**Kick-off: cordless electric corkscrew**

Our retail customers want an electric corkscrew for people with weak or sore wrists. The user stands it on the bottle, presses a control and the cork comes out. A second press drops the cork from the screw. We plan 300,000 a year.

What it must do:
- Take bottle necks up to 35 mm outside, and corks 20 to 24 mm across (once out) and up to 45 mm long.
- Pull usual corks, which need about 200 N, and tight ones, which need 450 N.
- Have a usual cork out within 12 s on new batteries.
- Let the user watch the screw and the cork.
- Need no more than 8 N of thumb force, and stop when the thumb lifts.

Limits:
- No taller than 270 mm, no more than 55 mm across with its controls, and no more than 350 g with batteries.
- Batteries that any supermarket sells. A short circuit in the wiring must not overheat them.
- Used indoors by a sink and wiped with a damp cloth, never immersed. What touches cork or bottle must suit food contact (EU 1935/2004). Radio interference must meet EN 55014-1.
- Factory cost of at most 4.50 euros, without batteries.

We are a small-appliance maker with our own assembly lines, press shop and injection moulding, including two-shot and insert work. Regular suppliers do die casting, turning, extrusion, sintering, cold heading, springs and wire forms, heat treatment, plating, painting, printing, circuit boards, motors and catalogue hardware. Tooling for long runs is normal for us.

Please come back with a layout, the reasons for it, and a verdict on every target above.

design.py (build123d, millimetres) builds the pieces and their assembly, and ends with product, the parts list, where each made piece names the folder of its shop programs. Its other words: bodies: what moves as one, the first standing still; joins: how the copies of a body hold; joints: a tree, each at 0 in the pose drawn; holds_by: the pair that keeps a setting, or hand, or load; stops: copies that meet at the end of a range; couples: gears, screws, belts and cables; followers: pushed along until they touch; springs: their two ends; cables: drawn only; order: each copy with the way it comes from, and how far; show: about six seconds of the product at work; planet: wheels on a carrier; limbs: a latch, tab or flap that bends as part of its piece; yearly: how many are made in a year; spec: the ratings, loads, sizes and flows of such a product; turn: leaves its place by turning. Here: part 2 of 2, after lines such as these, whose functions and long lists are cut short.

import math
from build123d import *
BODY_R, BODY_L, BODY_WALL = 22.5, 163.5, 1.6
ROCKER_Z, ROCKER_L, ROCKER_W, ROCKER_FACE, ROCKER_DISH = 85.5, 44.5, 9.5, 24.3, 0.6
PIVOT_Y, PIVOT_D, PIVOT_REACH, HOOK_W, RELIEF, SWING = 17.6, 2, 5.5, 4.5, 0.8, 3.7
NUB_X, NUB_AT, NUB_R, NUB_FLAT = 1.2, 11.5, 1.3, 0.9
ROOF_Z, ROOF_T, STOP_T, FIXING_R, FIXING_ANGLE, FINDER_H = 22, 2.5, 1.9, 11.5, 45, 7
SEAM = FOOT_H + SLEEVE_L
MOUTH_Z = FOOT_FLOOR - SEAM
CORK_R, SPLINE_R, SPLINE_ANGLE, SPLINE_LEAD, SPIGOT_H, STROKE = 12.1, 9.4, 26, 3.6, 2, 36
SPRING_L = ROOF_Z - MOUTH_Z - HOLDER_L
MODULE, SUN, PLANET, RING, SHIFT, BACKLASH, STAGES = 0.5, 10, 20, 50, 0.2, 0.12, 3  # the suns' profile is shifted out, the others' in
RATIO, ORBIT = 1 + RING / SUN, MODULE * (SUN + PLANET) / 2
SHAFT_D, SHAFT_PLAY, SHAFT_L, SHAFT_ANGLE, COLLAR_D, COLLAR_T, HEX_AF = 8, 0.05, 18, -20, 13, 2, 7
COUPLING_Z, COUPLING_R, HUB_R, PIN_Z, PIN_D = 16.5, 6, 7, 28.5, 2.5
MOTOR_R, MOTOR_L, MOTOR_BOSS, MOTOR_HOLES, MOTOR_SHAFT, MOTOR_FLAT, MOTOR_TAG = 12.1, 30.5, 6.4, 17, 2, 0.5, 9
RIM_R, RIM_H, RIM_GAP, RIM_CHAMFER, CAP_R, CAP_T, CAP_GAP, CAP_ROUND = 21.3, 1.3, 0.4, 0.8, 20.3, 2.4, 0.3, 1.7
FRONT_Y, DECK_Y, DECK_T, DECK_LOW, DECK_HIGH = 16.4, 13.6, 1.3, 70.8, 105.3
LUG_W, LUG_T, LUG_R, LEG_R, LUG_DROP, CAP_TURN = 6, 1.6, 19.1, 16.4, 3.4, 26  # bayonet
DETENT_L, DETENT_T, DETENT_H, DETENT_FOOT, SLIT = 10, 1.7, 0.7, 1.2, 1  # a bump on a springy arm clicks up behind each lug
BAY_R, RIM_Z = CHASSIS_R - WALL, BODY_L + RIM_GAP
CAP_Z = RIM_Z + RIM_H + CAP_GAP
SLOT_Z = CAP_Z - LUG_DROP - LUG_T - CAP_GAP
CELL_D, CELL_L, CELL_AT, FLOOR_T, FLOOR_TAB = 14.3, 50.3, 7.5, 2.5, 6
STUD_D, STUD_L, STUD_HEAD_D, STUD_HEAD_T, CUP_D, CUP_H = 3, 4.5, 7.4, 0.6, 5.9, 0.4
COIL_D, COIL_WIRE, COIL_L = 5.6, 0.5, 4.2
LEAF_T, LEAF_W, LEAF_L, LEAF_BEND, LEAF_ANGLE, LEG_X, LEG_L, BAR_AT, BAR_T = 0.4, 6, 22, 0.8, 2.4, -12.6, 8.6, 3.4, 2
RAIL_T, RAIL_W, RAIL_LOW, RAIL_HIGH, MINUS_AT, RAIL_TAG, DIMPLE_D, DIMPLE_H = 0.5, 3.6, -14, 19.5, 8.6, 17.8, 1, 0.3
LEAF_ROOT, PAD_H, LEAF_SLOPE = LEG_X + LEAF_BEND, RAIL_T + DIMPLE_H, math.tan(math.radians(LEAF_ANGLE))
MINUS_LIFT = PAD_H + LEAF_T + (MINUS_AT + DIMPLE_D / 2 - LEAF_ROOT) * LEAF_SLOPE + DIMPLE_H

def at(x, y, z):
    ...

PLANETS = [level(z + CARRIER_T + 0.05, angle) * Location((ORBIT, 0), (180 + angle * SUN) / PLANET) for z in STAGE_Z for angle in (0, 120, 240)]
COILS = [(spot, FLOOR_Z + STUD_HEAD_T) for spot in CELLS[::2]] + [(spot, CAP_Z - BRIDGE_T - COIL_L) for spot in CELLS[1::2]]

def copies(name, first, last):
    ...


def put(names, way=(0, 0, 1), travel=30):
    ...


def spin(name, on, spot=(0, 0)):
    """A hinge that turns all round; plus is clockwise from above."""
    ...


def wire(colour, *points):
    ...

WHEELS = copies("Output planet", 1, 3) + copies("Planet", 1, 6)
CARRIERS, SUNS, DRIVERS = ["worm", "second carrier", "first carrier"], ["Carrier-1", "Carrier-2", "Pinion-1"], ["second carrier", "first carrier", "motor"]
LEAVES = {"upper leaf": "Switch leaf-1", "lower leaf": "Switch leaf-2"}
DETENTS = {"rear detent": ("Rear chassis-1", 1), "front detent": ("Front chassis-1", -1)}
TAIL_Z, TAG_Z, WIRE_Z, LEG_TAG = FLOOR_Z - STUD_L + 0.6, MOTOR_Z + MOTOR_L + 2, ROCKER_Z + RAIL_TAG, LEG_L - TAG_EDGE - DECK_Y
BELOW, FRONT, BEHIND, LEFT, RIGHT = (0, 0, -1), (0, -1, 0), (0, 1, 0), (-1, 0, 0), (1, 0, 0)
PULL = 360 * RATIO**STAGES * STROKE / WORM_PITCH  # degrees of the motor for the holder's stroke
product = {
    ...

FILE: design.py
    "joints": [
        spin("motor", "frame"), *[spin(name, "frame") for name in CARRIERS],
        *[spin(f"planet {k + 1}", CARRIERS[k // 3], (p.position.X, p.position.Y)) for k, p in enumerate(PLANETS)],
        # The bottle's lip pushes the holder up as the worm screws into the cork; nothing gears it to the motor
        {"name": "holder", "type": "slide", "on": "frame", "moves": "holder", "at": at(0, 0, MOUTH_Z), "axis": [0, 0, 1], "range": [0, STROKE]},
        {"name": "rocker", "type": "hinge", "on": "frame", "moves": "rocker", "at": at(0, -PIVOT_Y, ROCKER_Z), "axis": [1, 0, 0], "range": [-SWING, SWING]},
        {"name": "cap", "type": "hinge", "on": "frame", "moves": "cap", "at": at(0, 0, CAP_Z), "axis": [0, 0, 1], "range": [0, CAP_TURN],
         "holds_by": ["Cap-1", "Rear chassis-1"]},  # each lug clicks over a detent; at the end of its turn the cap lifts off
    ],
    "stops": [
        {"joint": "holder", "at": 0, "between": ["Cork holder-1", "Foot ring-1"]}, {"joint": "holder", "at": STROKE, "between": ["Cork holder-1", "Sleeve-1"]},
        *[{"joint": "rocker", "at": end, "between": ["Rocker-1", name]} for name, end in zip(LEAVES, (-SWING, SWING))],
        *[{"joint": name, "at": end, "between": [name, rail]} for name in LEAVES for end, rail in ((0, "Switch rail-2"), (LEAF_ANGLE, "Switch rail-1"))],
    ],
    "couples": [
        *[{"follows": CARRIERS[k], "drive": DRIVERS[k], "ratio": 1 / RATIO, "between": [WHEELS[3 * k], SUNS[k]], "planet": True} for k in reversed(range(STAGES))],
        *[{"follows": f"planet {k + 1}", "drive": DRIVERS[k // 3], "ratio": -(1 - 1 / RATIO) * SUN / PLANET,
           "between": [WHEELS[k], SUNS[k // 3]], "planet": True} for k in range(len(PLANETS))],
    ],
    "limbs": [  # each bends along its whole length, not only at its root
        *[{"name": name, "of": copy, "box": [[LEAF_BEND, -LEAF_W, 0], [LEAF_L + 2, LEAF_W, 3]], "axis": [0, 0, 1], "range": [0, LEAF_ANGLE],
           "at": at(LEAF_ROOT, -DECK_Y - PAD_H - LEAF_T / 2, ROCKER_Z + nub)} for (name, copy), nub in zip(LEAVES.items(), (NUB_AT, -NUB_AT))],
        *[{"name": name, "of": copy, "axis": [0, -side, 0], "range": [0, 3], "at": at(side * DETENT_L, side * BAY_R, SLOT_Z - DETENT_T / 2),
           "box": [[*map(pick, (-side * (DETENT_FOOT + SLIT / 2), side * LEG_R * 0.8), (side * (DETENT_L - 0.1), side * BODY_R)), z]
                   for pick, z in ((min, SLOT_Z - DETENT_T - SLIT / 2), (max, SLOT_Z + DETENT_H + 0.1))]} for name, (copy, side) in DETENTS.items()],
    ],
    "followers": [*[{"joint": name, "between": [name, "Rocker-1"], "toward": -1} for name in LEAVES],
                  *[{"joint": name, "between": [name, "Cap-1"], "toward": -1} for name in DETENTS]],
    "springs": [{"copy": "Return spring-1", "from": ["holder", at(0, 0, ROOF_Z - SPRING_L)], "to": ["frame", at(0, 0, ROOF_Z)]},
                *[{"copy": name, "from": [body, at(*spot, z)], "to": [body, at(*spot, z + COIL_L)]}
                  for name, (spot, z), body in zip(copies("Cell spring", 1, 4), COILS, ("frame", "frame", "cap", "cap"))]],
    "cables": [  # hooked through the pierced tags of rails and leaves, and soldered there from inside the front half once these are fitted
        wire("red", ((CELL_AT - STUD_D / 2, -CELL_AT, TAIL_Z), LEFT), ((NUB_X, DECK_T - DECK_Y, WIRE_Z), FRONT), ((NUB_X, -DECK_Y - RAIL_T, WIRE_Z), FRONT)),
        wire("black", ((CELL_AT, CELL_AT - STUD_D / 2, TAIL_Z), FRONT), ((MINUS_AT, -4, WIRE_Z), FRONT), ((MINUS_AT, -DECK_Y - MINUS_LIFT - RAIL_T, WIRE_Z), FRONT)),
        wire("yellow", ((-0.2, -MOTOR_TAG, TAG_Z), LEFT), ((-10, -4, TAG_Z), LEFT), ((-15.3, -4.5, TAG_Z - 2), BELOW), ((LEG_X, LEG_TAG, ROCKER_Z + NUB_AT), RIGHT)),
        wire("white", ((-0.2, MOTOR_TAG, TAG_Z), LEFT), ((-13.5, -1, TAG_Z - 4), BELOW), ((-12.4, -5.3, ROCKER_Z), BELOW),
             ((-15.3, -5.5, ROCKER_Z - NUB_AT + 3), BELOW), ((LEG_X, LEG_TAG, ROCKER_Z - NUB_AT), RIGHT)),
    ],
    "order": [
        {"group": "motor unit", "steps": [{"put": ["Motor-1", "Motor shaft-1"]}, put("Gearbox cover-1", BELOW), put(copies("Motor screw", 1, 2), BELOW), put("Pinion-1", BELOW)]},
        {"group": "screw", "steps": [{"put": ["Worm-1"]}, put("Coupling-1")]},
        {"group": "drive", "steps": [  # each stage is greased as it goes in
            {"put": ["Gearbox nose-1"]}, put("Bush-1", BELOW), put(["Thrust bearing-1", "Thrust washer-1"]), put("Output shaft-1"), put("Output carrier-1"),
            put("Ring gear-1"), put(WHEELS[:3]), put("Carrier-1"), put(WHEELS[3:6]), put("Carrier-2"), put(WHEELS[6:]), put("@motor unit"),
            put("@screw", BELOW), put("Cross pin-1", Vector(0, 1, 0).rotate(Axis.Z, SHAFT_ANGLE))]},
        {"group": "floor", "steps": [{"put": ["Bay floor-1"]}, put(copies("Stud", 1, 4)), put(copies("Cell spring", 1, 2)), put("Fuse-1", BELOW)]},
        {"group": "chassis", "steps": [
            {"put": ["Front chassis-1"]}, put("Switch rail-1", FRONT), put(copies("Switch leaf", 1, 2), FRONT), put("Switch rail-2", FRONT),
            put("@drive", BEHIND, 40), put("@floor", BEHIND, 40), put("Rear chassis-1", BEHIND), put(copies("Chassis screw", 1, 4), BEHIND)]},
        *[{"group": f"contact {k}", "steps": [{"put": [f"Bridge-{k}"]}, put(f"Cell spring-{k + 2}", BELOW)]} for k in (1, 2)],
        {"group": "lid", "steps": [{"put": ["Cap-1"]}, put("@contact 1", BELOW), put("@contact 2", BELOW)]},
        {"put": ["@chassis"]}, put("Body-1", BELOW, 240), put("Sleeve-1", BELOW, 100), put(copies("Sleeve screw", 1, 4), BELOW, 110),
        put("Rocker-1", FRONT), put("Return spring-1", BELOW, 100), put("Cork holder-1", BELOW, 50), put("Foot ring-1", BELOW),
        put(copies("Cell", 1, 4), travel=60), {**put("@lid"), "turn": {"at": at(0, 0, CAP_Z), "axis": [0, 0, 1], "angle": CAP_TURN}},
    ],
    "show": [
        {"move": {"rocker": SWING}, "seconds": 0.3}, {"move": {"motor": PULL, "holder": STROKE}, "seconds": 2.6, "steady": True},
        {"move": {"rocker": -SWING}, "seconds": 0.4}, {"move": {"motor": 0, "holder": 0}, "seconds": 2.4, "steady": True},
        {"move": {"rocker": 0}, "seconds": 0.3},
    ],
    "spec": {
        "size": [2 * BODY_R, None, SEAM + CAP_Z + CAP_T], "volts": 6, "watts": 12,
        "work": [{"drive": "motor", "by": "motor", "out": "worm", "newtons": 1500, "rated": 14}],  # the cells hold the motor to 14 mN m
        "loads": [{"on": "Worm-1", "newtons": 450, "way": [0, 0, -1], "at": at(0, 0, COUPLING_Z)}, {"joint": "worm", "newton_metres": 2.2},
                  {"joint": "holder", "newtons": 450}, {"joint": "rocker", "newtons": 30}],
    },
}
